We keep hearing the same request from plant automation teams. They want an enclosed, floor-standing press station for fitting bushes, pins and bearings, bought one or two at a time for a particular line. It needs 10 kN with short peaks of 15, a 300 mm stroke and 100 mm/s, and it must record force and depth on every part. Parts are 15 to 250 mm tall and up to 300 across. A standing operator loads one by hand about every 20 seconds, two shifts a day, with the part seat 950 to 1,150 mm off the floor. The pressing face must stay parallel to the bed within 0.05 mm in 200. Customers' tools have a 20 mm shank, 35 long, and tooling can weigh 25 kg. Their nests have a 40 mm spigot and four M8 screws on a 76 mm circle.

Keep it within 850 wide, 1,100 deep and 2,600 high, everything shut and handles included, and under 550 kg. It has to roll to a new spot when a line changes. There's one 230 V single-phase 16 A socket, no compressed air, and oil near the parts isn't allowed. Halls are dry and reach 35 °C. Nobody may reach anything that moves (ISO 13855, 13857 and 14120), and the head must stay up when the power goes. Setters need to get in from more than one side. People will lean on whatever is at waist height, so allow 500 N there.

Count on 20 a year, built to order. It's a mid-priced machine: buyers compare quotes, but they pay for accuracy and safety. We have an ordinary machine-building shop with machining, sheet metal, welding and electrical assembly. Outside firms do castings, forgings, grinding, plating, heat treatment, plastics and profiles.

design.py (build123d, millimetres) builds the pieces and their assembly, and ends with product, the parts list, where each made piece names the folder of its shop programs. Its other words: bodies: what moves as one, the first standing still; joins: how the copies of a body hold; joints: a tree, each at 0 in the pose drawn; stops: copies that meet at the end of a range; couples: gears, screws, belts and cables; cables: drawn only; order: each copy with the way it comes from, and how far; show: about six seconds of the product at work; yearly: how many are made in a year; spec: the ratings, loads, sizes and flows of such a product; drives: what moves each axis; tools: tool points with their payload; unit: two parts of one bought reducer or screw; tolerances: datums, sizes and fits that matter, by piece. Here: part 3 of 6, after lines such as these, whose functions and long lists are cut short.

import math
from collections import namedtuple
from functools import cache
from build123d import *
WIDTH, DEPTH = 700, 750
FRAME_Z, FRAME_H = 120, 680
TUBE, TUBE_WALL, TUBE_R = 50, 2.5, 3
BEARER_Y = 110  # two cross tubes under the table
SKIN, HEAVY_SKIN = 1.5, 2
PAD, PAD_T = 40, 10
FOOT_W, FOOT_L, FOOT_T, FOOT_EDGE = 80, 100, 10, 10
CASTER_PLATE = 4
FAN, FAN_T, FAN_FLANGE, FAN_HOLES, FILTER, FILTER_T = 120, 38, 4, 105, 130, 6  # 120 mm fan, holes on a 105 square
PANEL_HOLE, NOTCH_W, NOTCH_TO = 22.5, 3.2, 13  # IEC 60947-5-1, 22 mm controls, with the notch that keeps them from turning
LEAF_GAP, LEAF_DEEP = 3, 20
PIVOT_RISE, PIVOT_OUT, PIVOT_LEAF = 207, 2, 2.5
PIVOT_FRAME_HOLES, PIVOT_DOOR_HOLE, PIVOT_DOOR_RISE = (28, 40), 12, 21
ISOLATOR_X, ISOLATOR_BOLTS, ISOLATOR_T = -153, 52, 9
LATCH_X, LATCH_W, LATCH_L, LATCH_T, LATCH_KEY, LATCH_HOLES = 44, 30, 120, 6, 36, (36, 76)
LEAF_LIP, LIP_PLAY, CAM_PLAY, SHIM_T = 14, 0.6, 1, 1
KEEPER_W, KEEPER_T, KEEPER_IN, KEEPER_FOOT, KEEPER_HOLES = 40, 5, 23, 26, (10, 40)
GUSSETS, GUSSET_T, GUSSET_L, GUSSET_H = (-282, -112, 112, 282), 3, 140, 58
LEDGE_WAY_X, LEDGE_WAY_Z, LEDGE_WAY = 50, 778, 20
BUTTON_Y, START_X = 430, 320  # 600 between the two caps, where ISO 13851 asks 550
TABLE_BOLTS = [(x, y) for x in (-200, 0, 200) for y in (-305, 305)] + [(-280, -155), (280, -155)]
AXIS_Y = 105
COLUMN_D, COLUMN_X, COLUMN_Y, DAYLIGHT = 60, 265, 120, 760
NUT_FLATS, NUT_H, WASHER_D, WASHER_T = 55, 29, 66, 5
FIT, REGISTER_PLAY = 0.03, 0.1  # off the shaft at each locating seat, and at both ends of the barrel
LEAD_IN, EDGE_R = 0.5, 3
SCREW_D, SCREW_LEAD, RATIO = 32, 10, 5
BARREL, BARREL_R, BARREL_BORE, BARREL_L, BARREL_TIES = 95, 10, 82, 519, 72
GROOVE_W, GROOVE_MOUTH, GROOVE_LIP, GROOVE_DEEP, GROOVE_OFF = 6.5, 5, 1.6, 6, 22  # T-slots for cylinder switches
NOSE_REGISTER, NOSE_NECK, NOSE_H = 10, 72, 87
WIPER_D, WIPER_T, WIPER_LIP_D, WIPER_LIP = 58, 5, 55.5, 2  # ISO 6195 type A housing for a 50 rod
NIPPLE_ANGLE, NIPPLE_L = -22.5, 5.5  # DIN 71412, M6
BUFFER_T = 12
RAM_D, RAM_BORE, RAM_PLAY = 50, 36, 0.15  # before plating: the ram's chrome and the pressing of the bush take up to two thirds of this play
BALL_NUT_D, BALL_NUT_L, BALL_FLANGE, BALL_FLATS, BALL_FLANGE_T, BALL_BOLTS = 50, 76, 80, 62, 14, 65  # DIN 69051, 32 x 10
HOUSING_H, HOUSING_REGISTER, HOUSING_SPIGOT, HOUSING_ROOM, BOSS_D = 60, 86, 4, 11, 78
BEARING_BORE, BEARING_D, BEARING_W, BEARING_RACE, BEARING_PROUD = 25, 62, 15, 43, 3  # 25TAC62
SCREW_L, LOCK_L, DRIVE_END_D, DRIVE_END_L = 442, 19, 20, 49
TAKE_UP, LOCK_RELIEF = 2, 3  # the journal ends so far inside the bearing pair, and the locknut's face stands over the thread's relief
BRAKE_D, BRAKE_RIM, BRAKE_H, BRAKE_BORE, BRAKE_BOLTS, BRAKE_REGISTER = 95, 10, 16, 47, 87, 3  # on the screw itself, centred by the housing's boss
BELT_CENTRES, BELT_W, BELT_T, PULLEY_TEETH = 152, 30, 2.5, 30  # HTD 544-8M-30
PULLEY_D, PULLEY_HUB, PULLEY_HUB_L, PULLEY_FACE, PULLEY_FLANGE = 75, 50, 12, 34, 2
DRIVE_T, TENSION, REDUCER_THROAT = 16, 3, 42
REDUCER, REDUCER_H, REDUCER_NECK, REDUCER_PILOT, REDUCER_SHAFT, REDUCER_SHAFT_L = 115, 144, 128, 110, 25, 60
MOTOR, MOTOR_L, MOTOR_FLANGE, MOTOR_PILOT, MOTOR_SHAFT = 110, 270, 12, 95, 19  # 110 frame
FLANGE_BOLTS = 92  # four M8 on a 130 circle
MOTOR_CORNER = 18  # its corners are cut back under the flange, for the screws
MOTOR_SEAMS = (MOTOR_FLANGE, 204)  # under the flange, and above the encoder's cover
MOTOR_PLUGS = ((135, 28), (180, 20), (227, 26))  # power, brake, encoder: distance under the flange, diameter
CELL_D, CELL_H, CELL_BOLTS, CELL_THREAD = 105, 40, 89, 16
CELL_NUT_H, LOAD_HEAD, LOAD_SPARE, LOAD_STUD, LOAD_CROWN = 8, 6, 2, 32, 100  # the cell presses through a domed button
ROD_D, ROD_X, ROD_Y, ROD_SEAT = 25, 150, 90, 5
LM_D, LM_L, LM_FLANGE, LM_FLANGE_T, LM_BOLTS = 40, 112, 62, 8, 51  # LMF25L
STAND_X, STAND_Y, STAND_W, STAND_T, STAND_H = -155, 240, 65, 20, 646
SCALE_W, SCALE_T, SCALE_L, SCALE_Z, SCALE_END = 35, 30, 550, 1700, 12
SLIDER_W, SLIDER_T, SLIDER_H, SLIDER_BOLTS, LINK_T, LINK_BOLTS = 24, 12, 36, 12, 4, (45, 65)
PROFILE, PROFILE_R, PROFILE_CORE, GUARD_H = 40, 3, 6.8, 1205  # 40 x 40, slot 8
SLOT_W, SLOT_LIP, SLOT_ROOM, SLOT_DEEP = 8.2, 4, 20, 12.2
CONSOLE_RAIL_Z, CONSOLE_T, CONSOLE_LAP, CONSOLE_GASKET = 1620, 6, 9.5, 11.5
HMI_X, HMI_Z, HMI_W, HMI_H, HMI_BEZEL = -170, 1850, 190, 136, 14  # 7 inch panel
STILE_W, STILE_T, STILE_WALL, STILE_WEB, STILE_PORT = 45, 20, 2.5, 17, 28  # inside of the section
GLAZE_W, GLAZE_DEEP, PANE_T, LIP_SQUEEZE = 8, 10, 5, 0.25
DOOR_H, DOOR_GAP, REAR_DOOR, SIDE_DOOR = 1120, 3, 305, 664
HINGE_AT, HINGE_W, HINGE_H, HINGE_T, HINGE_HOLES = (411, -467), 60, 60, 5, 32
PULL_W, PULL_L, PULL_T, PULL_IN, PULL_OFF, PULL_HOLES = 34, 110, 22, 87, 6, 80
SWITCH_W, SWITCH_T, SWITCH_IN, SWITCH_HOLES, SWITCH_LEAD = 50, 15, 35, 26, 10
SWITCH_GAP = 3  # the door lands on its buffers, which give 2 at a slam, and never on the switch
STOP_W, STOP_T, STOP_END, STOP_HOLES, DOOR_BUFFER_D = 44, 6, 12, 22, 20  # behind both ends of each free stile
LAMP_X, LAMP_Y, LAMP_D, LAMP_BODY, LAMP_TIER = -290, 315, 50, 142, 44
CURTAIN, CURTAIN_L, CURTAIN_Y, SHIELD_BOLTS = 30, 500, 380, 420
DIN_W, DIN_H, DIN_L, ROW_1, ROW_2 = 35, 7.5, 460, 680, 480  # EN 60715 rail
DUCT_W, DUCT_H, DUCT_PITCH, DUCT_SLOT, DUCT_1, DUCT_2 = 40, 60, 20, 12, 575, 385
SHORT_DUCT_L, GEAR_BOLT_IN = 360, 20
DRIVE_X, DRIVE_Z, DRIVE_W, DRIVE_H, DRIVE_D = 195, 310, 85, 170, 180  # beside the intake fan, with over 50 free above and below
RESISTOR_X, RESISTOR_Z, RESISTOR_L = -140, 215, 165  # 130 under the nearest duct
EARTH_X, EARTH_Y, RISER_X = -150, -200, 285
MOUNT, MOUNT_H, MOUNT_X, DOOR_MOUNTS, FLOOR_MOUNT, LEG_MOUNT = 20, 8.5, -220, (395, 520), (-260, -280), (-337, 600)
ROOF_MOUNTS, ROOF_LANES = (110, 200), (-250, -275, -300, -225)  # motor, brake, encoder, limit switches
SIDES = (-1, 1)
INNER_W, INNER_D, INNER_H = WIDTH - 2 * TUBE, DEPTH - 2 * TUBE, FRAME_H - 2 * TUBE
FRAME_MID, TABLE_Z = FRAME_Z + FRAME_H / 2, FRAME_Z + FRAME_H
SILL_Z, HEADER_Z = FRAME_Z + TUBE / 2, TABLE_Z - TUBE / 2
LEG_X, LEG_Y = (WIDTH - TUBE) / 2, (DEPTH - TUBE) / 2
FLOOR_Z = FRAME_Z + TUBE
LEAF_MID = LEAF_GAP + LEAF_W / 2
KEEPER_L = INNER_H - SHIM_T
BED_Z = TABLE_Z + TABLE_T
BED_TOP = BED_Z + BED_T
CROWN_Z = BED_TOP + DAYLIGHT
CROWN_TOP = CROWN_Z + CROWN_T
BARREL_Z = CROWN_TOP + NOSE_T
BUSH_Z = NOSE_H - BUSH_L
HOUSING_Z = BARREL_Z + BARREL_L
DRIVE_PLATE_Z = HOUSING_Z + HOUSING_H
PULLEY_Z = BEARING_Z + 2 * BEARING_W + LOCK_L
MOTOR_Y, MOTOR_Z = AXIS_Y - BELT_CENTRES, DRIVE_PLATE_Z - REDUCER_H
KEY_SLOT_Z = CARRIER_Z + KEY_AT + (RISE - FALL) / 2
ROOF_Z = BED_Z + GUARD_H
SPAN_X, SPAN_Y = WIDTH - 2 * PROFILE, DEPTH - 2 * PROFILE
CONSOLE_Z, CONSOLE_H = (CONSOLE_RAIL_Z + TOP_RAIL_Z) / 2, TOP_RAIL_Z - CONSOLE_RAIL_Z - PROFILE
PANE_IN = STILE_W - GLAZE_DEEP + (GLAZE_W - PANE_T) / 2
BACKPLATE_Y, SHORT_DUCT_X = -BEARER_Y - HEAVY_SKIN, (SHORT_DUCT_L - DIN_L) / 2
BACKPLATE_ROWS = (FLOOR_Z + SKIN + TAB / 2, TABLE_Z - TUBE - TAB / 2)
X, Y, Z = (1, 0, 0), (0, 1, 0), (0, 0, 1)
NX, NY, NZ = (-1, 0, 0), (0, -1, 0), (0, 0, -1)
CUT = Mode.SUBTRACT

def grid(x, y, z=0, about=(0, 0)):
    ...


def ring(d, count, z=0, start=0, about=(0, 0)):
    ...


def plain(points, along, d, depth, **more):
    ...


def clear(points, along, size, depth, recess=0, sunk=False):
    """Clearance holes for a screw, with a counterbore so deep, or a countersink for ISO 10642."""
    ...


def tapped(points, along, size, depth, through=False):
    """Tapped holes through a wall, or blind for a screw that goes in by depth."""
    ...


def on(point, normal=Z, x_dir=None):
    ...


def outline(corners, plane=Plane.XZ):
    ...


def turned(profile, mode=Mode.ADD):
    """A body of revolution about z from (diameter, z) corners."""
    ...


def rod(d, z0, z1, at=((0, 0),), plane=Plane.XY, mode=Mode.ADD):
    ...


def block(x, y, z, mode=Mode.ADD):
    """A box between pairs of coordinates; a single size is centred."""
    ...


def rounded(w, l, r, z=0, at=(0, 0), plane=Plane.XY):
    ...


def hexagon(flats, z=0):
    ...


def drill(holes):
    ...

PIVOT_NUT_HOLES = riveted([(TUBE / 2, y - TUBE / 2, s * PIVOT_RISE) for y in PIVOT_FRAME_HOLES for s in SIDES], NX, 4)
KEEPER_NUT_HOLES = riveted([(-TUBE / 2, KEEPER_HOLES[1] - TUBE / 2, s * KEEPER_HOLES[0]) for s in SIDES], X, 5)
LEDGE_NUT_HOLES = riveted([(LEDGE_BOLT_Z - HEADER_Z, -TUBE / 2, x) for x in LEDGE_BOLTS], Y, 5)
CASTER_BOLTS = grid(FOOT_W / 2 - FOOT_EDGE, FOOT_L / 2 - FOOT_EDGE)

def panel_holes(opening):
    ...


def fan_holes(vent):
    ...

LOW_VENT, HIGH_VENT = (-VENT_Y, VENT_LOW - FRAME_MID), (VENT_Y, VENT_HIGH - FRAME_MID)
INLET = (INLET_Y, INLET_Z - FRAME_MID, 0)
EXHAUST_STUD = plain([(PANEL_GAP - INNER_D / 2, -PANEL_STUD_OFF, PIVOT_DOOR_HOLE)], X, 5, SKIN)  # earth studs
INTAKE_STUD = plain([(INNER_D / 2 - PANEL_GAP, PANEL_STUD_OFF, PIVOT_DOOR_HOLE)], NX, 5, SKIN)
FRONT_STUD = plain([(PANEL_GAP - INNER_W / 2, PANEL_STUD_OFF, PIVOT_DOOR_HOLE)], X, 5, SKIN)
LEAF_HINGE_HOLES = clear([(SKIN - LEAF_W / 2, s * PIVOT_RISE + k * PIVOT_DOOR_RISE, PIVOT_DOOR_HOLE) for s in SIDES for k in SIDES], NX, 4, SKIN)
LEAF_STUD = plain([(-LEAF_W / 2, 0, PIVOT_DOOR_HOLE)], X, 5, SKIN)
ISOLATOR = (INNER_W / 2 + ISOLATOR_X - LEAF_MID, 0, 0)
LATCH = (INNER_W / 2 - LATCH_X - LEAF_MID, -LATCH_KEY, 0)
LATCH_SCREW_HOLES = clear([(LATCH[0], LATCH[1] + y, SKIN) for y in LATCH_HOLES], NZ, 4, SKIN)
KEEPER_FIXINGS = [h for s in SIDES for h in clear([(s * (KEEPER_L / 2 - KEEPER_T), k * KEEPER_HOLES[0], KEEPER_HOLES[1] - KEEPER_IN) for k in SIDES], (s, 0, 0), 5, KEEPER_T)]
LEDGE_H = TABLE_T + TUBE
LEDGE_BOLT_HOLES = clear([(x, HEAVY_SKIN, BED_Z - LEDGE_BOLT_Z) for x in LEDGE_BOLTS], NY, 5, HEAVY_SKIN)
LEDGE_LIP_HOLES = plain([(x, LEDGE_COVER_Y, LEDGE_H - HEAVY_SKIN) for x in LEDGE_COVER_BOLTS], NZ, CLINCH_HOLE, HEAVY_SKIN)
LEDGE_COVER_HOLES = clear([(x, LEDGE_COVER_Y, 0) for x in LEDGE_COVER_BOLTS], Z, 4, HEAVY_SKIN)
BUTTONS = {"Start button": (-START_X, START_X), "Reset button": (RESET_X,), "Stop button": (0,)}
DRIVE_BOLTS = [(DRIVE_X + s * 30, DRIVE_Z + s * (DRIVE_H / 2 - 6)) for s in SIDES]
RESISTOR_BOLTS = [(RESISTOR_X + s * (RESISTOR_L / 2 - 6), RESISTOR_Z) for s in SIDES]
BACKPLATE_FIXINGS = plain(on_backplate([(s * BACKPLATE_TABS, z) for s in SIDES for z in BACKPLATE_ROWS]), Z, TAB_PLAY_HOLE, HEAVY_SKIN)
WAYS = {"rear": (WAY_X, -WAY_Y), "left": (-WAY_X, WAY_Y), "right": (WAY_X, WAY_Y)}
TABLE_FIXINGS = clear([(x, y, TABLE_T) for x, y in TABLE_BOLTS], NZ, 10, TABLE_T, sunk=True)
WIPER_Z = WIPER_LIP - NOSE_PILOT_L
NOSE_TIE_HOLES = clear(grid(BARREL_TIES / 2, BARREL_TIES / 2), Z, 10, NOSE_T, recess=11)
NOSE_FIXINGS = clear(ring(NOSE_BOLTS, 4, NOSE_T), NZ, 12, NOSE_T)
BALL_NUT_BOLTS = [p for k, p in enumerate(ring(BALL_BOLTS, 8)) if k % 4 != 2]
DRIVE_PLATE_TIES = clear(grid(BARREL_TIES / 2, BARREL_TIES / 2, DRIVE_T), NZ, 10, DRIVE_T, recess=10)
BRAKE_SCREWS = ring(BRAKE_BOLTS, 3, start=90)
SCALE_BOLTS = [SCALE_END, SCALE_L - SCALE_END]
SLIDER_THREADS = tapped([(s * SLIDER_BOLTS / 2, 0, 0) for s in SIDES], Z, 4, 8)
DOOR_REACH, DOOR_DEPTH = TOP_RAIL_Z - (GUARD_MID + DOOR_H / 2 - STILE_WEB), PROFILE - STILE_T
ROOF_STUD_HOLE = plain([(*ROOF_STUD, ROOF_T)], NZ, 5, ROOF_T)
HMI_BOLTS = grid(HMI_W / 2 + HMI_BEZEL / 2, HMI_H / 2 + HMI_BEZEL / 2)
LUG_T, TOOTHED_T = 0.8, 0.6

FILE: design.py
def make_nipple(flush):
    with BuildPart() as nipple:
        extrude(hexagon(7), amount=3)
        turned([(0, -NIPPLE_L), (5, -NIPPLE_L), (6, LEAD_IN - NIPPLE_L), (6, 0), (0, 0)])
        if flush:
            turned([(0, 1), (2, 1), (5, 3), (0, 3)], CUT)
        else:
            turned([(0, 3), (5, 3), (5, 5.5), (6.5, 7), (6.5, 8), (4.5, 10), (0, 10)])
        rod(2, -NIPPLE_L, 10, mode=CUT)
    return nipple.part


# ==== Bought: casters and door fittings
CASTER_TOP = FRAME_Z - FOOT_T
CASTER_FIXINGS = clear([(x, y, CASTER_TOP - CASTER_PLATE) for x, y, _ in CASTER_BOLTS], Z, 8, CASTER_PLATE)
WHEEL_D, WHEEL_AT, JACK_Y = 56, (-45, 32), 10


def make_caster_body():
    plate = CASTER_TOP - CASTER_PLATE
    with BuildPart() as body:
        extrude(outline([(-42, 98), (-63, 82), (-72, 36), (-52, 14), (JACK_Y, 14), (JACK_Y, 98)], Plane.YZ), amount=23, both=True)
        rod(70, 14, 98, [(0, JACK_Y)])
        rod(24, -31, 31, [(WHEEL_AT[0] - 10, WHEEL_AT[1] + 4)], Plane.YZ)
        rod(64, 98, plate)
        extrude(rounded(FOOT_W, FOOT_L, 5, plate), amount=CASTER_PLATE)
        block(28, (-90, -15), (0, 72), CUT)
        block(80, (JACK_Y - 26, JACK_Y + 24), (53, 73), CUT)
        rod(16, 14, 53, [(0, JACK_Y)], mode=CUT)
        rod(8, -14, 14, [WHEEL_AT], Plane.YZ)
        drill(CASTER_FIXINGS)
    return body.part


def make_caster_wheel():
    with BuildPart() as wheel:
        rod(WHEEL_D, -13, 13, [WHEEL_AT], Plane.YZ)
        fillet(wheel.edges().filter_by(GeomType.CIRCLE), 3)
        rod(8, -13, 13, [WHEEL_AT], Plane.YZ, CUT)
    return wheel.part


def make_caster_foot():
    with BuildPart() as foot:
        turned([(0, 0), (54, 0), (54, 7), (44, 12), (16, 12), (16, 56), (49, 56), (49, 70), (0, 70)])
        rod(9, 56, 70, ring(52, 10), mode=CUT)
    return foot.part


KNUCKLE, KNUCKLE_MID, HINGE_PIN = 9.6, 24, 5
POST_LEAF_HOLES = clear([(-PROFILE / 2, -HINGE_T, s * HINGE_HOLES / 2) for s in SIDES], Y, 5, HINGE_T, sunk=True)
DOOR_LEAF_HOLES = clear([(DOOR_GAP + STILE_WEB, -HINGE_T, s * HINGE_HOLES / 2) for s in SIDES], Y, 5, HINGE_T, sunk=True)


def make_hinge_post_leaf():
    with BuildPart() as leaf:
        extrude(rounded(HINGE_W / 2 - HINGE_T, HINGE_H, 4, at=(-(HINGE_W / 2 + HINGE_T) / 2, 0), plane=Plane.XZ), amount=HINGE_T)
        block((-2 * HINGE_T, 0), (-HINGE_T, -0.5), KNUCKLE_MID)
        rod(KNUCKLE, -KNUCKLE_MID / 2, KNUCKLE_MID / 2, [(0, -HINGE_T)])
        rod(HINGE_PIN + 0.1, -HINGE_H / 2, HINGE_H / 2, [(0, -HINGE_T)], mode=CUT)
        drill(POST_LEAF_HOLES)
    return leaf.part


def make_hinge_door_leaf():
    with BuildPart() as leaf:
        extrude(rounded(HINGE_W / 2 - HINGE_T, HINGE_H, 4, at=((HINGE_W / 2 + HINGE_T) / 2, 0), plane=Plane.XZ), amount=HINGE_T)
        for s in SIDES:
            span = (s * (KNUCKLE_MID / 2 + 0.1), s * HINGE_H / 2)
            block((0, 2 * HINGE_T), (-HINGE_T, -0.5), span)
            rod(KNUCKLE, *span, [(0, -HINGE_T)])
        rod(HINGE_PIN, -HINGE_H / 2, HINGE_H / 2, [(0, -HINGE_T)])
        drill(DOOR_LEAF_HOLES)
    return leaf.part


PIVOT_AXIS, PIVOT_D, PIVOT_MID, PIVOT_H = (LEAF_GAP / 2, -PIVOT_OUT), 6, 20, 38
PIVOT_FRAME_FIXINGS = clear([(PIVOT_LEAF, y, 0) for y in PIVOT_FRAME_HOLES], NX, 4, PIVOT_LEAF)
PIVOT_DOOR_FIXINGS = clear([(LEAF_GAP - PIVOT_LEAF, PIVOT_DOOR_HOLE, s * PIVOT_DOOR_RISE) for s in SIDES], X, 4, PIVOT_LEAF, sunk=True)


def make_pivot_frame_leaf():
    with BuildPart() as leaf:
        block((0, PIVOT_LEAF), (-PIVOT_OUT, TUBE - 4), PIVOT_MID)
        rod(PIVOT_D, -PIVOT_MID / 2, PIVOT_MID / 2, [PIVOT_AXIS])
        rod(3.1, -PIVOT_H / 2, PIVOT_H / 2, [PIVOT_AXIS], mode=CUT)
        drill(PIVOT_FRAME_FIXINGS)
    return leaf.part


def make_pivot_door_leaf():
    with BuildPart() as leaf:
        for s in SIDES:
            span = (s * (PIVOT_MID / 2 + 0.1), s * PIVOT_H / 2)
            block((LEAF_GAP - PIVOT_LEAF, LEAF_GAP), (-PIVOT_OUT, LEAF_DEEP), span)
            block((LEAF_GAP - PIVOT_LEAF, LEAF_GAP), (5, LEAF_DEEP), (span[0], s * (PIVOT_DOOR_RISE + 7)))
            rod(PIVOT_D, *span, [PIVOT_AXIS])
        rod(3, -PIVOT_H / 2, PIVOT_H / 2, [PIVOT_AXIS])
        drill(PIVOT_DOOR_FIXINGS)
    return leaf.part


PULL_THREADS = tapped([(0, s * PULL_HOLES / 2, 0) for s in SIDES], Z, 5, 10, True)


def make_pull():
    with BuildPart() as pull:
        extrude(rounded(PULL_W, PULL_L, 9, at=(PULL_OFF, 0)), amount=PULL_T)
        fillet(pull.edges().group_by(Axis.Z)[-1], 4)
        extrude(rounded(9, PULL_HOLES + 9, 9, 10), amount=PULL_T, mode=CUT)
        drill(PULL_THREADS)
    return pull.part


def glazing(w, l, slot, deep, t, lap):
    """A rubber channel in the slot round an opening w by l; the pane, t thick, squeezes its lips."""
    with BuildPart() as gasket:
        block(w + 2 * deep, l + 2 * deep, ((t - slot) / 2, (t + slot) / 2))
        block(w, l, 4 * slot, CUT)
        block(w + 2 * lap, l + 2 * lap, (LIP_SQUEEZE, t - LIP_SQUEEZE), CUT)
    return gasket.part


def make_door_gasket(width):
    return glazing(width - 2 * STILE_W, DOOR_H - 2 * STILE_W, GLAZE_W, GLAZE_DEEP, PANE_T, STILE_W - PANE_IN)


def make_console_gasket():
    return glazing(SPAN_X, CONSOLE_H, SLOT_W, CONSOLE_GASKET, CONSOLE_T, CONSOLE_LAP)


BUFFER_STUD = 8


def make_door_buffer():
    with BuildPart() as buffer:
        turned([(0, -BUFFER_STUD), (5, -BUFFER_STUD), (6, LEAD_IN - BUFFER_STUD), (6, 0), (DOOR_BUFFER_D, 0), (DOOR_BUFFER_D, DOOR_DEPTH - 1),
                (DOOR_BUFFER_D - 2, DOOR_DEPTH), (0, DOOR_DEPTH)])
    return buffer.part


# Switch and actuator: z = 0 on the rail's inner face, +z inward, +y up.
ACTUATOR_T = DOOR_DEPTH - SWITCH_GAP
SWITCH_FIXINGS = clear([(s * SWITCH_HOLES / 2, 0, SWITCH_T) for s in SIDES], NZ, 5, SWITCH_T, recess=5)
ACTUATOR_FIXINGS = clear([(s * SWITCH_HOLES / 2, -DOOR_REACH, -SWITCH_GAP) for s in SIDES], NZ, 5, ACTUATOR_T, recess=ACTUATOR_T - 10)


def make_door_switch():
    with BuildPart() as switch:
        extrude(rounded(SWITCH_W, DOOR_REACH + 24, 3, at=(0, -DOOR_REACH / 2)), amount=SWITCH_T)
        drill(SWITCH_FIXINGS)
    return switch.part


def make_switch_actuator():
    with BuildPart() as actuator:
        extrude(rounded(SWITCH_W, 24, 3, -SWITCH_GAP, (0, -DOOR_REACH)), amount=-ACTUATOR_T)
        drill(ACTUATOR_FIXINGS)
    return actuator.part


# Panel units: z = 0 on the panel's outer face, +z outward, held by an M22 x 1.5 neck.
NECK, NECK_GRIP, BEZEL = 22, 8, 29
LATCH_THREADS = tapped([(0, y, 0) for y in LATCH_HOLES], Z, 4, 5, True)
CAM_Z, CAM_T, CAM_L = -KEEPER_IN - KEEPER_T - CAM_PLAY, 4, 56


def make_latch_case():
    with BuildPart() as case:
        x, y = LATCH_W / 2, LATCH_L / 2
        with BuildSketch() as face:
            with Locations((0, LATCH_KEY)):
                Polygon((0, -y - 3), (x, 10 - y), (x, y - 10), (0, y + 3), (-x, y - 10), (-x, 10 - y), align=None)
            fillet(face.vertices(), 9)
        extrude(amount=LATCH_T)
        chamfer(case.edges().group_by(Axis.Z)[-1], 1.5)
        extrude(rounded(18, 66, 18, LATCH_T - 0.6, (0, LATCH_KEY + 16)), amount=1, mode=CUT)
        rod(NECK, CAM_Z + 1, 0)
        rod(12.1, CAM_Z, LATCH_T, mode=CUT)
        rod(16.1, 1, LATCH_T, mode=CUT)
        rod(4, 0, 5, [h.at for h in LATCH_THREADS], mode=CUT)
    return case.part


def make_latch_spindle():
    with BuildPart() as spindle:
        turned([(0, CAM_Z), (12, CAM_Z), (12, 1), (16, 1), (16, LATCH_T), (0, LATCH_T)])
        block(7, 7, (CAM_Z - CAM_T + 0.2, CAM_Z))
        block(2, 9, (2, LATCH_T), CUT)
        rod(5, CAM_Z - CAM_T, CAM_Z + 8, mode=CUT)
    return spindle.part


def make_latch_cam():
    with BuildPart() as cam:
        extrude(rounded(CAM_L + 10, 20, 6, at=((10 - CAM_L) / 2, 0)), amount=CAM_T)
        block(7.1, 7.1, (0, CAM_T), CUT)
    return cam.part


def neck(panel_t):
    rod(NECK, -panel_t - NECK_GRIP, 0)


def key_lug(panel_t):
    """It lies in the notch of the panel's hole."""
    block(NOTCH_W - 0.4, (NECK / 2 - 1, NOTCH_TO - 0.4), (0.3 - panel_t, 0))


# Four screws pass through the isolator's plate and the door into the switch block.
ISOLATOR_FIXINGS = clear(grid(ISOLATOR_BOLTS / 2, ISOLATOR_BOLTS / 2, ISOLATOR_T), NZ, 4, ISOLATOR_T)
ISOLATOR_FLANGE, ISOLATOR_FLANGE_T = 64, 8
ISOLATOR_THREADS = tapped(grid(ISOLATOR_BOLTS / 2, ISOLATOR_BOLTS / 2), NZ, 4, ISOLATOR_FLANGE_T, True)


def make_isolator_plate():
    with BuildPart() as plate:
        extrude(rounded(67, 67, 6), amount=ISOLATOR_T)
        turned([(0, ISOLATOR_T), (64, ISOLATOR_T), (62, 24), (0, 24)])
        neck(SKIN)
        rod(12.1, 4, 24, mode=CUT)
        drill(ISOLATOR_FIXINGS)
    return plate.part


def make_isolator_knob():
    with BuildPart() as knob:
        turned([(0, 5), (12, 5), (12, 24.1), (61, 24.1), (59, 31), (0, 31)])
        extrude(rounded(14, 58, 14, 31), amount=11, taper=8)
    return knob.part


ISOLATOR_BLOCK, BUTTON_BLOCK = (46, 54, 56), (42, 30, 43)  # 22 mm controls stand 43 behind the panel


def make_isolator_block():
    w, l, depth = ISOLATOR_BLOCK
    with BuildPart() as switch:
        extrude(rounded(ISOLATOR_FLANGE, ISOLATOR_FLANGE, 4), amount=-ISOLATOR_FLANGE_T)
        extrude(rounded(w, l, 3), amount=-depth)
        rod(NECK + 0.4, -NECK_GRIP - 3, 0, mode=CUT)
        drill(ISOLATOR_THREADS)
    return switch.part


def make_contact_block():
    w, l, depth = BUTTON_BLOCK
    with BuildPart() as contacts:
        extrude(rounded(w, l, 3), amount=-depth)
        rod(NECK, -NECK_GRIP - 3, 0, mode=CUT)
    return contacts.part


def make_button(cap, height, panel_t=HEAVY_SKIN, keyed=True):  # cap and bezel are drawn as one
    with BuildPart() as button:
        rod(BEZEL, 0, height - 8)
        turned([(0, height - 8), (cap, height - 8), (cap, height - 2), (cap - 6, height), (0, height)])
        neck(panel_t)
        if keyed:
            key_lug(panel_t)
    return button.part


def make_mode_switch():
    with BuildPart() as switch:
        turned([(0, 0), (BEZEL, 0), (BEZEL, 8), (BEZEL - 4, 10), (18, 10), (18, 14), (0, 14)])
        block(2, 9, (6, 14), CUT)
        neck(CONSOLE_T)
        key_lug(CONSOLE_T)
    return switch.part


INLET_L = 30


def make_inlet():
    with BuildPart() as inlet:
        rod(27, 0, 1.5)
        rod(NECK, -INLET_L, 0)
        key_lug(SKIN)
        rod(18, -16, 1.5, mode=CUT)
        rod(2.4, -16, -4, ring(9, 3))
    return inlet.part


LAMP_STUD = 14


def make_lamp_base():
    with BuildPart() as base:
        turned([(0, -LAMP_STUD), (NECK, -LAMP_STUD), (NECK, 0), (LAMP_D, 0), (LAMP_D, 5), (26, 12), (26, 66), (LAMP_D, 74), (LAMP_D, LAMP_BODY), (0, LAMP_BODY)])
        rod(30, -21, 21, [(0, 46)], Plane.YZ)  # folding joint
    return base.part


def make_lamp_tier():
    with BuildPart() as tier:
        turned([(0, 0), (LAMP_D, 0), (LAMP_D, LAMP_TIER - 2), (LAMP_D - 2, LAMP_TIER - 2), (LAMP_D - 2, LAMP_TIER), (0, LAMP_TIER)])
    return tier.part


def make_lamp_cap():
    with BuildPart() as cap:
        turned([(0, 0), (LAMP_D, 0), (LAMP_D, 9), (LAMP_D - 6, 12), (0, 12)])
    return cap.part


HMI_DEPTH, HMI_INSERT = 32, 7
HMI_THREADS = tapped(HMI_BOLTS, Z, 4, HMI_INSERT, True)

def make_touch_panel():
    with BuildPart() as hmi:
        extrude(rounded(HMI_W + 2 * HMI_BEZEL, HMI_H + 2 * HMI_BEZEL, 5), amount=8)
        extrude(rounded(HMI_W, HMI_H, 6), amount=-HMI_DEPTH)
        block(154, 86, (7, 8), CUT)
        rod(4, 0, HMI_INSERT, HMI_BOLTS, mode=CUT)
    return hmi.part


def make_touch_screen():
    with BuildPart() as screen:
        block(154, 86, (7, 8))
    return screen.part


CURTAIN_THREADS = tapped([(0, s * SHIELD_BOLTS / 2, 0) for s in SIDES], Z, 4, 8, True)


def make_light_curtain():
    with BuildPart() as curtain:
        extrude(rounded(CURTAIN, CURTAIN, 3, at=(0, CURTAIN / 2), plane=Plane.XZ), amount=CURTAIN_L / 2, both=True)
        block(14, CURTAIN_L - 30, (CURTAIN - 1, CURTAIN), CUT)
        drill(CURTAIN_THREADS)
    return curtain.part


FAN_BOLTS = grid(FAN_HOLES / 2, FAN_HOLES / 2)
FAN_FIXINGS = clear(FAN_BOLTS, Z, 4, FAN_FLANGE)


def make_filter():
    with BuildPart() as cassette:
        extrude(rounded(FILTER, FILTER, 5), amount=FILTER_T)
        drill(clear(FAN_BOLTS, Z, 4, FILTER_T))
        with GridLocations(14, 14, 7, 7):
            Box(3, 3, 3 * FILTER_T, mode=CUT)
    return cassette.part


def make_fan():  # frame and rotor are drawn as one
    with BuildPart() as fan:
        for z in (0, FAN_T - FAN_FLANGE):
            extrude(rounded(FAN, FAN, 5, z), amount=FAN_FLANGE)
        rod(FAN - 1, 0, FAN_T)
        rod(FAN - 5, 0, FAN_T, mode=CUT)
        block(FAN - 2, 5, (FAN_T - 3, FAN_T))
        block(5, FAN - 2, (FAN_T - 3, FAN_T))
        rod(46, 3, FAN_T)
        with Locations(*[Rot(0, 0, k * 360 / 7) * Pos(38, 0, FAN_T / 2 - 2) * Rot(40, 0, 0) for k in range(7)]):
            Box(34, 30, 1.5)
        drill([h._replace(depth=FAN_T) for h in FAN_FIXINGS])
    return fan.part


# ==== Bought: the drive train
Key = namedtuple("Key", "w h deep length at")  # DIN 6885; its middle stands so far above the shaft's shoulder
KEYS = {DRIVE_END_D: Key(6, 6, 3.5, 40, 22), REDUCER_SHAFT: Key(8, 7, 4, 28, 20)}


def key_outline(d, shoulder=0):
    k = KEYS[d]
    return rounded(k.w, k.length, k.w, d / 2 - k.deep, (0, shoulder + k.at), Plane.YZ)


def keyway(d, height):
    k = KEYS[d]
    block((0, d / 2 - k.deep + k.h + 0.2), k.w, (0, height), CUT)


def make_shaft_key(d):
    with BuildPart() as key:
        extrude(key_outline(d), amount=KEYS[d].h)
    return key.part


JOURNAL_L, LOCK_END = 2 * BEARING_W - TAKE_UP, 2 * BEARING_W + LOCK_L
SCREW_END_THREAD = tapped([(0, 0, LOCK_END + DRIVE_END_L)], NZ, 6, 14)


def make_ball_screw():  # the ball track and the balls are left out
    tip, root = LOCK_END + DRIVE_END_L, BEARING_BORE - 2.3
    with BuildPart() as screw:
        turned([(0, -SCREW_L), (SCREW_D - 4, -SCREW_L), (SCREW_D, 2 - SCREW_L), (SCREW_D, 0), (BEARING_BORE, 0), (BEARING_BORE, JOURNAL_L), (root, JOURNAL_L),
                (root, JOURNAL_L + LOCK_RELIEF), (BEARING_BORE, JOURNAL_L + LOCK_RELIEF), (BEARING_BORE, LOCK_END - LEAD_IN), (BEARING_BORE - 1, LOCK_END),
                (DRIVE_END_D, LOCK_END), (DRIVE_END_D, tip - 1), (DRIVE_END_D - 2, tip), (0, tip)])
        extrude(key_outline(DRIVE_END_D, LOCK_END), amount=DRIVE_END_D, mode=CUT)
        drill(SCREW_END_THREAD)
    return screw.part


# The screw's own brake needs no belt: its 5 N m hold the 0.9 N m that ram and 25 kg of tooling put on a screw without friction.
BRAKE_FIXINGS = clear([(x, y, BRAKE_RIM) for x, y, _ in BRAKE_SCREWS], NZ, 4, BRAKE_RIM)
BRAKE_HUB, BRAKE_DISC, BRAKE_DISC_Z = 34, 70, (11.5, 14)
BRAKE_HUB_Z = PULLEY_Z - DRIVE_PLATE_Z - DRIVE_T


def make_brake_body():  # coil, springs and armature are drawn as one
    with BuildPart() as body:
        turned([(BOSS_D + 1, 0), (BRAKE_D, 0), (BRAKE_D, BRAKE_RIM), (BOSS_D, BRAKE_RIM), (BOSS_D, BRAKE_H), (BRAKE_BORE, BRAKE_H),
                (BRAKE_BORE, BRAKE_REGISTER + 0.5), (BOSS_D, BRAKE_REGISTER + 0.5), (BOSS_D, LEAD_IN)])
        rod(BRAKE_DISC + 2, BRAKE_DISC_Z[0] - 0.1, BRAKE_DISC_Z[1] + 0.1, mode=CUT)
        drill(BRAKE_FIXINGS)
    return body.part


def make_brake_rotor():  # the disc floats on the hub's splines; they are drawn as one
    with BuildPart() as rotor:
        rod(BRAKE_HUB, 0, PULLEY_HUB_L)
        rod(BRAKE_DISC, *(z - BRAKE_HUB_Z for z in BRAKE_DISC_Z))
        rod(DRIVE_END_D, 0, PULLEY_HUB_L, mode=CUT)
        keyway(DRIVE_END_D, PULLEY_HUB_L)
    return rotor.part


BALL_NUT_FIXINGS = clear([(x, y, BALL_FLANGE_T) for x, y, _ in BALL_NUT_BOLTS], NZ, 8, BALL_FLANGE_T)
BALL_NUT_GREASE_HOLE = tapped([(0, BALL_FLATS / 2, BALL_FLANGE_T / 2)], NY, 6, NIPPLE_L)


def make_ball_nut():
    with BuildPart() as nut:
        turned([(SCREW_D + 0.1, -BALL_NUT_L), (BALL_NUT_D - 2, -BALL_NUT_L), (BALL_NUT_D - FIT, 1 - BALL_NUT_L), (BALL_NUT_D - FIT, 0), (BALL_FLANGE, 0),
                (BALL_FLANGE, BALL_FLANGE_T), (SCREW_D + 0.1, BALL_FLANGE_T)])
        block(BALL_FLANGE, BALL_FLATS, 2 * BALL_NUT_L, Mode.INTERSECT)
        drill(BALL_NUT_FIXINGS + BALL_NUT_GREASE_HOLE + plain([BALL_NUT_GREASE_HOLE[0].at], NY, 3, (BALL_FLATS - SCREW_D) / 2))
    return nut.part


def make_wiper():  # its heel lies behind the nose's lip
    edge, heel, tip = RAM_D - 0.7, WIPER_D + 0.3, -WIPER_LIP - 1
    with BuildPart() as wiper:
        turned([(edge, tip), (RAM_D + 2, tip), (WIPER_LIP_D - 0.5, 0), (heel, 0), (heel, WIPER_T - 0.2), (RAM_D + 0.6, WIPER_T - 0.2), (RAM_D + 0.6, 0), (edge, tip + 1)])
    return wiper.part


LOCKNUT_D, LOCKNUT_H = 42, 14


def make_locknut(bore, outside, height):
    with BuildPart() as nut:
        turned([(bore, 0), (outside - 4, 0), (outside, 2), (outside, height), (bore, height)])
        with PolarLocations(outside / 2, 4):
            Box(4, 5, 3 * height, mode=CUT)
    return nut.part


PULLEY_H = PULLEY_HUB_L + 2 * PULLEY_FLANGE + PULLEY_FACE
PULLEY_SET = PULLEY_HUB_L / 2
PULLEY_THREAD = tapped([(0, -PULLEY_HUB / 2, PULLEY_SET)], Y, 6, (PULLEY_HUB - REDUCER_SHAFT) / 2, True)


def make_pulley(bore, hub):  # on the screw, the brake's hub stands in the place of the pulley's
    low = PULLEY_HUB_L + PULLEY_FLANGE
    with BuildPart() as pulley:
        rod(PULLEY_D, low, low + PULLEY_FACE)
        rod(5.2, low, low + PULLEY_FACE, ring(PULLEY_D - 1.8, PULLEY_TEETH), mode=CUT)
        rod(PULLEY_D + 7, PULLEY_HUB_L, low)
        rod(PULLEY_D + 7, low + PULLEY_FACE, PULLEY_H)
        if hub:
            rod(PULLEY_HUB, 0, PULLEY_HUB_L)
            drill(PULLEY_THREAD)
        rod(bore, 0, PULLEY_H, mode=CUT)
        keyway(bore, PULLEY_H)
    return pulley.part


def make_belt():  # its teeth are left out
    with BuildPart() as belt:
        with BuildSketch():
            SlotCenterToCenter(BELT_CENTRES, PULLEY_D + 2 * BELT_T, rotation=90)
            SlotCenterToCenter(BELT_CENTRES, PULLEY_D, rotation=90, mode=CUT)
        extrude(amount=BELT_W / 2, both=True)
    return belt.part


# The reducer's z = 0 is its motor face.
REDUCER_FLANGE = 12
REDUCER_THREADS = tapped(grid(FLANGE_BOLTS / 2, FLANGE_BOLTS / 2), Z, 8, 16, True) + tapped(grid(FLANGE_BOLTS / 2, FLANGE_BOLTS / 2, REDUCER_H), NZ, 8, REDUCER_FLANGE, True)
ADAPTER_TOP, COUPLING_D, COUPLING_L, CARRIER_AT = 85, 44, 58, 96
CLAMP_X, CLAMP_Z = 15, 25
CLAMP_HOLE = clear([(CLAMP_X, -COUPLING_D / 2, CLAMP_Z)], Y, 5, COUPLING_D / 2 - 1, recess=COUPLING_D / 2 - 6)
CLAMP_THREAD = tapped([(CLAMP_X, 1, CLAMP_Z)], Y, 5, 18, True)


def make_reducer_housing():
    with BuildPart() as housing:
        with BuildSketch() as square:
            Rectangle(REDUCER, REDUCER)
            chamfer(square.vertices(), 7)
        extrude(amount=REDUCER_H)
        turned([(REDUCER_NECK, ADAPTER_TOP), (REDUCER_NECK, REDUCER_H - REDUCER_FLANGE), (1.5 * REDUCER, REDUCER_H - REDUCER_FLANGE), (1.5 * REDUCER, ADAPTER_TOP - 24)], CUT)
        with BuildSketch(Plane.XY.offset(ADAPTER_TOP)):  # the seam between gear case and motor adapter
            Circle(REDUCER)
            with BuildSketch(mode=CUT):
                Circle(REDUCER_NECK / 2 - 1)
                Rectangle(REDUCER - 2, REDUCER - 2, mode=Mode.INTERSECT)
        extrude(amount=1, mode=CUT)
        rod(16, ADAPTER_TOP, REDUCER_H - REDUCER_FLANGE, grid(FLANGE_BOLTS / 2, FLANGE_BOLTS / 2), mode=CUT)
        rod(REDUCER_PILOT, REDUCER_H, REDUCER_H + 4)
        turned([(0, 0), (MOTOR_PILOT, 0), (MOTOR_PILOT, 6), (COUPLING_D + 10, 6), (COUPLING_D + 10, COUPLING_L + 0.1), (20.1, COUPLING_L + 0.1), (20.1, CARRIER_AT - 0.1),
                (70.2, CARRIER_AT - 0.1), (70.2, CARRIER_AT + 20.1), (35.1, CARRIER_AT + 20.1), (35.1, REDUCER_H + 4), (0, REDUCER_H + 4)], CUT)
        drill(REDUCER_THREADS + plain([(CLAMP_X, -REDUCER / 2, CLAMP_Z)], Y, 12, REDUCER / 2))  # key hole for the clamp hub
    return housing.part


def make_reducer_input():
    with BuildPart() as hub:
        turned([(MOTOR_SHAFT, 10), (COUPLING_D, 10), (COUPLING_D, COUPLING_L), (20, COUPLING_L), (20, CARRIER_AT - 0.1), (0, CARRIER_AT - 0.1), (0, 53), (MOTOR_SHAFT, 53)])
        block((0, COUPLING_D), 2, (10, 40), CUT)
        drill(CLAMP_HOLE + CLAMP_THREAD)
    return hub.part


def make_reducer_output():
    shoulder = PULLEY_Z - MOTOR_Z
    with BuildPart() as shaft:
        turned([(0, CARRIER_AT), (70, CARRIER_AT), (70, CARRIER_AT + 20), (35, CARRIER_AT + 20), (35, shoulder), (REDUCER_SHAFT, shoulder),
                (REDUCER_SHAFT, REDUCER_H + REDUCER_SHAFT_L - 1), (REDUCER_SHAFT - 2, REDUCER_H + REDUCER_SHAFT_L), (0, REDUCER_H + REDUCER_SHAFT_L)])
        extrude(key_outline(REDUCER_SHAFT, shoulder), amount=REDUCER_SHAFT, mode=CUT)
    return shaft.part


MOTOR_FIXINGS = clear(grid(FLANGE_BOLTS / 2, FLANGE_BOLTS / 2, -MOTOR_FLANGE), Z, 8, MOTOR_FLANGE)
PLUG_OUT, ROTOR_D, ROTOR_SPAN = 30, 56, (-150, -30)


def make_motor_case():
    with BuildPart() as case:
        extrude(rounded(MOTOR, MOTOR, 6), amount=-MOTOR_L)
        with Locations(*grid(MOTOR / 2, MOTOR / 2, -MOTOR_FLANGE - MOTOR_L / 2)):
            Box(2 * MOTOR_CORNER, 2 * MOTOR_CORNER, MOTOR_L, mode=CUT)
        for z in MOTOR_SEAMS:
            with BuildSketch(Plane.XY.offset(-z)):
                Rectangle(MOTOR + 2, MOTOR + 2)
                RectangleRounded(MOTOR - 2, MOTOR - 2, 5, mode=CUT)
            extrude(amount=-1.5, mode=CUT)
        rod(MOTOR_PILOT - FIT, 0, 5)
        for z, d in MOTOR_PLUGS:
            block(d + 4, (-MOTOR / 2 - 4, 0), (-z - d / 2 - 2, -z + d / 2 + 2))
            rod(d - 6, MOTOR / 2, MOTOR / 2 + PLUG_OUT, [(0, -z)], Plane.XZ)
            rod(d, MOTOR / 2 + 8, MOTOR / 2 + PLUG_OUT - 6, [(0, -z)], Plane.XZ)  # the plug's coupling ring
        rod(MOTOR_SHAFT + 0.1, 20 - MOTOR_L, 5, mode=CUT)
        rod(ROTOR_D + 1, ROTOR_SPAN[0] - 0.1, ROTOR_SPAN[1] + 0.1, mode=CUT)
        drill(MOTOR_FIXINGS)
    return case.part


def make_motor_rotor():
    with BuildPart() as rotor:
        rod(MOTOR_SHAFT, 21 - MOTOR_L, 52)
        rod(ROTOR_D, *ROTOR_SPAN)
    return rotor.part


LM_FIXINGS = clear(ring(LM_BOLTS, 4, LM_FLANGE_T, 45), NZ, 5, LM_FLANGE_T, recess=5)


def make_ball_bushing():
    with BuildPart() as bushing:
        turned([(ROD_D + 0.06, LM_FLANGE_T - LM_L), (LM_D - 2, LM_FLANGE_T - LM_L), (LM_D - FIT, LM_FLANGE_T - LM_L + 1), (LM_D - FIT, 0), (LM_FLANGE, 0),
                (LM_FLANGE, LM_FLANGE_T), (ROD_D + 0.06, LM_FLANGE_T)])
        drill([h._replace(recess=(9, 5)) for h in LM_FIXINGS])
    return bushing.part


CELL_FIXINGS = clear(ring(CELL_BOLTS, 8, 4, 22.5), Z, 6, CELL_H - 4)
CELL_GLAND = CELL_D / 2 + 18


def make_load_cell():
    with BuildPart() as cell:
        turned([(CELL_THREAD, 0), (38, 0), (38, 8), (72, 8), (72, 4), (CELL_D, 4), (CELL_D, CELL_H), (72, CELL_H), (72, CELL_H - 2), (CELL_THREAD, CELL_H - 2)])
        rod(14, CELL_D / 2 - 2, CELL_GLAND, [(0, CELL_H / 2)], Plane.XZ)
        drill(CELL_FIXINGS)
    return cell.part


def make_load_button():  # screwed out until it just meets the adapter, then locked
    with BuildPart() as button:
        rod(CELL_THREAD, 0, LOAD_HEAD + LOAD_STUD)
        extrude(hexagon(19, 2), amount=LOAD_HEAD - 2)
        with Locations((0, 0, LOAD_CROWN)):
            Sphere(LOAD_CROWN, mode=Mode.INTERSECT)
    return button.part


SCALE_FIXINGS = clear([(SCALE_W / 2, 0, z) for z in SCALE_BOLTS], NX, 5, SCALE_W, recess=5)


def make_scale_body():
    with BuildPart() as body:
        block(SCALE_W, (-STAND_T / 2, SCALE_T - STAND_T / 2), (0, SCALE_L))
        block(6, (-STAND_T / 2, 1 - STAND_T / 2), (2 * SCALE_END, SCALE_L - 2 * SCALE_END), CUT)
        drill(SCALE_FIXINGS)
    return body.part


def make_scale_slider():  # the magnet in its holder; it touches nothing but the link
    with BuildPart() as slider:
        extrude(rounded(SLIDER_W, SLIDER_T, 2), amount=SLIDER_H)
        drill(SLIDER_THREADS)
    return slider.part


LIMIT_L, LIMIT_SET, LIMIT_LIFT = 30, 10, 0.5
LIMIT_THREAD = plain([(1, 0, LIMIT_SET)], NX, 3, GROOVE_DEEP + 1 - LIMIT_LIFT, tap=3, thread=GROOVE_DEEP + 1 - LIMIT_LIFT)


def make_limit_switch():  # its set screw bears on the slot's floor, and jacks its shoulders against the lips
    with BuildPart() as switch:
        block((LIMIT_LIFT - GROOVE_DEEP, -GROOVE_LIP), GROOVE_W - 0.8, LIMIT_L)
        block((-GROOVE_LIP, 1), GROOVE_MOUTH - 0.2, LIMIT_L)
        drill(LIMIT_THREAD)
    return switch.part


# ==== Bought: control gear; z = 0 on the backplate, +z toward the doors, +y up
def make_din_rail():
    half = [(DIN_W / 2 - 4, 0), (DIN_W / 2 - 4, DIN_H - 1), (DIN_W / 2, DIN_H - 1), (DIN_W / 2, DIN_H), (DIN_W / 2 - 5, DIN_H), (DIN_W / 2 - 5, 1)]
    with BuildPart() as rail:
        extrude(outline(half + [(-y, z) for y, z in reversed(half)], Plane.YZ), amount=DIN_L / 2, both=True)
        drill(clear([(s * (DIN_L / 2 - GEAR_BOLT_IN), 0, 0) for s in SIDES], Z, 4, 1))
    return rail.part


def make_module(m):
    with BuildPart() as module:
        block(m.width, m.height, (DIN_H - 3, DIN_H + m.depth - 16))
        block(m.width, DUCT_W, (DIN_H + m.depth - 16, DIN_H + m.depth))
        block(m.width, DIN_W, (DIN_H - 1, DIN_H), CUT)
        block(m.width, DIN_W - 4, (0, DIN_H), CUT)
        rod(5, DIN_H + m.depth - 20, DIN_H + m.depth - 16, [(x, s * (m.height / 2 - 4)) for x in range(9 - m.width // 2, m.width // 2 - 4, 18) for s in SIDES], mode=CUT)
    return module.part


DUCT_WALL = 1.5


def make_duct(length):
    with BuildPart() as duct:
        block(length, DUCT_W, (0, DUCT_H))
        block(length, DUCT_W - 2 * DUCT_WALL, (DUCT_WALL, DUCT_H), CUT)
        with Locations((0, 0, DUCT_H / 2 + 2)):
            with GridLocations(DUCT_PITCH, 0, length // DUCT_PITCH, 1):
                Box(DUCT_SLOT, DUCT_W, DUCT_H - 12, mode=CUT)
        drill(clear([(s * (length / 2 - GEAR_BOLT_IN), 0, 0) for s in SIDES], Z, 4, DUCT_WALL))
    return duct.part


def make_duct_lid(length):
    with BuildPart() as lid:
        block(length, DUCT_W + 2 * DUCT_WALL, (DUCT_H - 4, DUCT_H + DUCT_WALL))
        block(length, DUCT_W, (0, DUCT_H), CUT)
    return lid.part


DRIVE_SOCKETS = (25, -10, -45)  # motor, encoder, control


def make_servo_drive():
    with BuildPart() as drive:
        block(DRIVE_W, DRIVE_H, (0, 4))
        block(DRIVE_W, DRIVE_H - 24, (4, DRIVE_D - 10))
        for y in DRIVE_SOCKETS:
            block(20, (y - 12, y + 12), (DRIVE_D - 10, DRIVE_D))
        with Locations(*[(DRIVE_W / 2, 0, z) for z in range(70, DRIVE_D - 20, 12)]):
            Box(20, DRIVE_H, 7, mode=CUT)
        drill(clear([(x - DRIVE_X, z - DRIVE_Z, 0) for x, z in DRIVE_BOLTS], Z, 4, 4))
    return drive.part


def make_brake_resistor():
    with BuildPart() as resistor:
        block(RESISTOR_L, 40, (0, 4))
        block(RESISTOR_L - 24, 40, (4, 24))
        drill(clear([(x - RESISTOR_X, 0, 0) for x, _ in RESISTOR_BOLTS], Z, 4, 4))
    return resistor.part


# ==== Where each copy stands
def heads(places, holes, washer=0):
    """The seats of the screws that pass through these holes of each copy."""
    return [p * on(Vector(h.at) + Vector(h.along) * (h.recess[1] if h.recess else -washer), -Vector(h.along)) for p in places for h in holes]


def behind(places, holes, x_dir=X):
    """The far mouths of these holes, where a T-nut or a tab lies."""
    return [p * on(Vector(h.at) + Vector(h.along) * h.depth, -Vector(h.along), x_dir) for p in places for h in holes]


def each(places, *steps):
    return [p * step for p in places for step in steps]


def on_axis(z, y=AXIS_Y):
    return [Pos(0, y, z)]


def about_axis(x, y, z):
    return [Pos(p) for p in grid(x, y, z, (0, AXIS_Y))]


def on_gear(x, z):
    return on((x, BACKPLATE_Y, z), NY, X)


AT = {}
FLIP = Rot(0, 180, 0)

AT["Rear leg"] = [Pos(-LEG_X, -LEG_Y, FRAME_MID), Pos(LEG_X, -LEG_Y, FRAME_MID) * FLIP]
AT["Front leg"] = [Pos(s * LEG_X, LEG_Y, FRAME_MID) * Rot(0, 0, 180) for s in SIDES]
AT["Side tube"] = [on((s * LEG_X, 0, z), (0, -s, 0), Z) for z in (SILL_Z, HEADER_Z) for s in SIDES]
AT["Cross tube"] = [on((0, LEG_Y, SILL_Z), X, Z)] + [on((0, s * BEARER_Y, HEADER_Z), (s, 0, 0), Z) for s in SIDES]
AT["Door tube"] = [on((0, -LEG_Y, SILL_Z), X, NZ), on((0, -LEG_Y, HEADER_Z), NX, Z)]
AT["Ledge header"] = [on((0, LEG_Y, HEADER_Z), X, Z)]
CASTERS = [Pos(p) for p in grid((WIDTH - FOOT_W) / 2, (DEPTH - FOOT_L) / 2)]
AT["Caster pad"] = each(CASTERS, Pos(0, 0, CASTER_TOP))
AT["Table pad"] = [Pos(x, y, TABLE_Z - PAD_T) for x, y in TABLE_BOLTS]
AT["Floor"] = [Pos(0, 0, FLOOR_Z)]
RIVETED = {"Pivot rivet nut": ("Rear leg", PIVOT_NUT_HOLES), "Keeper rivet nut": ("Door tube", KEEPER_NUT_HOLES), "Ledge rivet nut": ("Ledge header", LEDGE_NUT_HOLES)}
AT.update({nut: heads(AT[tube], holes) for nut, (tube, holes) in RIVETED.items()})
AT["Caster body"] = AT["Caster wheel"] = CASTERS
AT["Caster foot"] = each(CASTERS, Pos(0, JACK_Y, 0))
AT["Caster screw"] = heads(CASTERS, CASTER_FIXINGS)

AT["Intake panel"] = [on((WIDTH / 2, 0, FRAME_MID), NX, NY)]
AT["Exhaust panel"] = [on((-WIDTH / 2, 0, FRAME_MID), X, Y)]
AT["Front panel"] = [on((0, DEPTH / 2, FRAME_MID), NY, X)]
AT["Backplate"] = [on((0, BACKPLATE_Y, FRAME_MID), Y, NX)]
SHEETS = [(AT["Intake panel"] + AT["Exhaust panel"], panel_holes(INNER_D)), (AT["Front panel"], panel_holes(INNER_W)), (AT["Backplate"], BACKPLATE_FIXINGS)]
EARTH_TAB = on((-RISER_X, BACKPLATE_Y - 14, BACKPLATE_ROWS[0]), X, Z)
AT["Tab"] = each([p for places, holes in SHEETS for p in behind(places, holes)] + [EARTH_TAB], FLIP)
AT["Panel screw"] = [p for places, holes in SHEETS for p in heads(places, holes)]
VENTS = [AT["Intake panel"][0] * Pos(LOW_VENT), AT["Exhaust panel"][0] * Pos(HIGH_VENT)]
AT["Filter"] = each(VENTS, Pos(0, 0, SKIN))
FAN_SEATS = each(VENTS, Pos(0, 0, SKIN + FILTER_T))
AT["Fan"] = [FAN_SEATS[0], FAN_SEATS[1] * Pos(0, 0, FAN_T) * FLIP]  # a fan blows toward its struts: the low one in, the high one out
AT["Fan screw"], AT["Fan nut"] = heads(VENTS, fan_holes((0, 0))), each(behind(FAN_SEATS, FAN_FIXINGS), FLIP)
AT["Mains inlet"] = each(AT["Exhaust panel"], Pos(INLET) * FLIP)

LEAVES = [Pos(-INNER_W / 2, -DEPTH / 2, FRAME_MID), Pos(INNER_W / 2, -DEPTH / 2, FRAME_MID) * FLIP]
LEAF_SHEETS = each(LEAVES, on((LEAF_MID, 0, 0), Y, X))
AT["Switch door"], AT["Latch door"] = LEAF_SHEETS[:1], LEAF_SHEETS[1:]
AT["Pivot frame leaf"] = AT["Pivot door leaf"] = each(LEAVES, *(Pos(0, 0, s * PIVOT_RISE) for s in SIDES))
AT["Pivot frame screw"] = heads(AT["Pivot frame leaf"], PIVOT_FRAME_FIXINGS)
AT["Pivot door screw"], AT["Pivot door nut"] = heads(AT["Pivot door leaf"], PIVOT_DOOR_FIXINGS), heads(LEAF_SHEETS, LEAF_HINGE_HOLES)
AT["Isolator plate"] = AT["Isolator knob"] = each(AT["Switch door"], Pos(ISOLATOR) * FLIP)
AT["Isolator block"], AT["Isolator screw"] = each(AT["Isolator plate"], Pos(0, 0, -SKIN)), heads(AT["Isolator plate"], ISOLATOR_FIXINGS)
AT["Latch case"] = AT["Latch spindle"] = each(AT["Latch door"], Pos(LATCH) * FLIP)
AT["Latch cam"] = each(AT["Latch case"], Pos(0, 0, CAM_Z - CAM_T))
AT["Cam screw"] = each(AT["Latch cam"], FLIP)
AT["Latch screw"] = heads(AT["Latch door"], LATCH_SCREW_HOLES)
AT["Keeper bar"] = [on((0, KEEPER_IN - DEPTH / 2, FLOOR_Z + KEEPER_L / 2), Y, Z)]
AT["Keeper screw"] = heads(AT["Keeper bar"], KEEPER_FIXINGS)
AT["Keeper shim"] = AT["Keeper rivet nut"][2:]  # picked to suit the welded opening
AT["Roof"] = [Pos(0, 0, ROOF_Z)]
STUDS = {"Switch door": (LEAF_STUD, Y), "Latch door": (LEAF_STUD, NY), "Exhaust panel": (EXHAUST_STUD, NY), "Intake panel": (INTAKE_STUD, NY),
         "Front panel": (FRONT_STUD, NY), "Roof": (ROOF_STUD_HOLE, NY)}  # the hole, and the way its lug points
AT["Earth stud"] = [AT[sheet][0] * on(h.at, h.along, way) for sheet, ((h,), way) in STUDS.items()]
EARTH_POINTS = {"Tab": EARTH_TAB, "Table": on((EARTH_X, EARTH_Y, TABLE_Z), NZ, NX)}
EARTHED = [*STUDS, *EARTH_POINTS]
AT["Earth lug"] = [stud * Pos(0, 0, h.depth) for stud, ((h,), _) in zip(AT["Earth stud"], STUDS.values())] + list(EARTH_POINTS.values())
AT["Toothed washer"] = each(AT["Earth lug"], Pos(0, 0, LUG_T))
AT["Earth nut"] = each(AT["Toothed washer"][:len(STUDS)], Pos(0, 0, TOOTHED_T))
AT["Earth screw"] = each(AT["Toothed washer"][len(STUDS):], Pos(0, 0, TOOTHED_T))
MOUNTS = [*(("Switch door", on((MOUNT_X, SKIN - DEPTH / 2, z), Y, X)) for z in DOOR_MOUNTS), ("Floor", on((*FLOOR_MOUNT, FLOOR_Z + SKIN), Z, Y)),
          ("Rear leg", on((-INNER_W / 2, *LEG_MOUNT), X, Z)), *(("Roof", on((x, y, ROOF_Z), NZ, X)) for x in ROOF_MOUNTS for y in ROOF_LANES)]
AT["Tie mount"] = [place for _, place in MOUNTS]

AT["Ledge"] = [on((0, DEPTH / 2, BED_Z), NZ, NX)]
AT["Ledge gusset"] = [on((x + GUSSET_T / 2, DEPTH / 2, BED_Z), NX, Y) for x in GUSSETS]
AT["Ledge screw"], AT["Ledge nut"] = heads(AT["Ledge"], LEDGE_BOLT_HOLES), each(behind(AT["Ledge"], LEDGE_LIP_HOLES), FLIP)
AT["Ledge cover"] = [Pos(0, DEPTH / 2, BED_Z - LEDGE_H)]
AT["Ledge cover screw"] = heads(AT["Ledge cover"], LEDGE_COVER_HOLES)
AT["Ledge grommet"] = [on((LEDGE_WAY_X, DEPTH / 2 + HEAVY_SKIN, LEDGE_WAY_Z), Y)]
AT.update({name: [Pos(x, BUTTON_Y, BED_Z) for x in row] for name, row in BUTTONS.items()})
AT["Contact block"] = each([p for name in BUTTONS for p in AT[name]], Pos(0, 0, -HEAVY_SKIN))

AT["Table"] = [Pos(0, 0, TABLE_Z)]
AT["Table screw"] = heads(AT["Table"], TABLE_FIXINGS)
AT["Table grommet"] = [Pos(x, y, BED_Z) for x, y in WAYS.values()]
AT["Bed"], AT["Crown"] = on_axis(BED_Z), on_axis(CROWN_Z)
AT["Column"] = about_axis(COLUMN_X, COLUMN_Y, BED_TOP)
AT["Column washer"] = about_axis(COLUMN_X, COLUMN_Y, TABLE_Z - WASHER_T) + about_axis(COLUMN_X, COLUMN_Y, CROWN_TOP)
AT["Column nut"] = [p * Rot(0, 0, turn) for z, turn in ((TABLE_Z - WASHER_T - NUT_H, 30), (CROWN_TOP + WASHER_T, 0), (CROWN_TOP + WASHER_T + NUT_H, 20))
                    for p in about_axis(COLUMN_X, COLUMN_Y, z)]

AT["Nose"], AT["Barrel"], AT["Bearing housing"], AT["Drive plate"] = on_axis(CROWN_TOP), on_axis(BARREL_Z), on_axis(HOUSING_Z), on_axis(DRIVE_PLATE_Z)
AT["Cylinder screw"], AT["Nose screw"], AT["Tie screw"] = heads(AT["Nose"], NOSE_FIXINGS), heads(AT["Nose"], NOSE_TIE_HOLES), heads(AT["Drive plate"], DRIVE_PLATE_TIES)
AT["Ram bush"], AT["Wiper"] = on_axis(CROWN_TOP + BUSH_Z), on_axis(CROWN_TOP + WIPER_Z)
AT["Lower buffer"], AT["Upper buffer"] = on_axis(CROWN_TOP + NOSE_H), on_axis(HOUSING_Z + HOUSING_ROOM - BUFFER_T)
AT["Slot cover"] = [on((0, AXIS_Y + BARREL / 2, KEY_SLOT_Z), Y, X)]
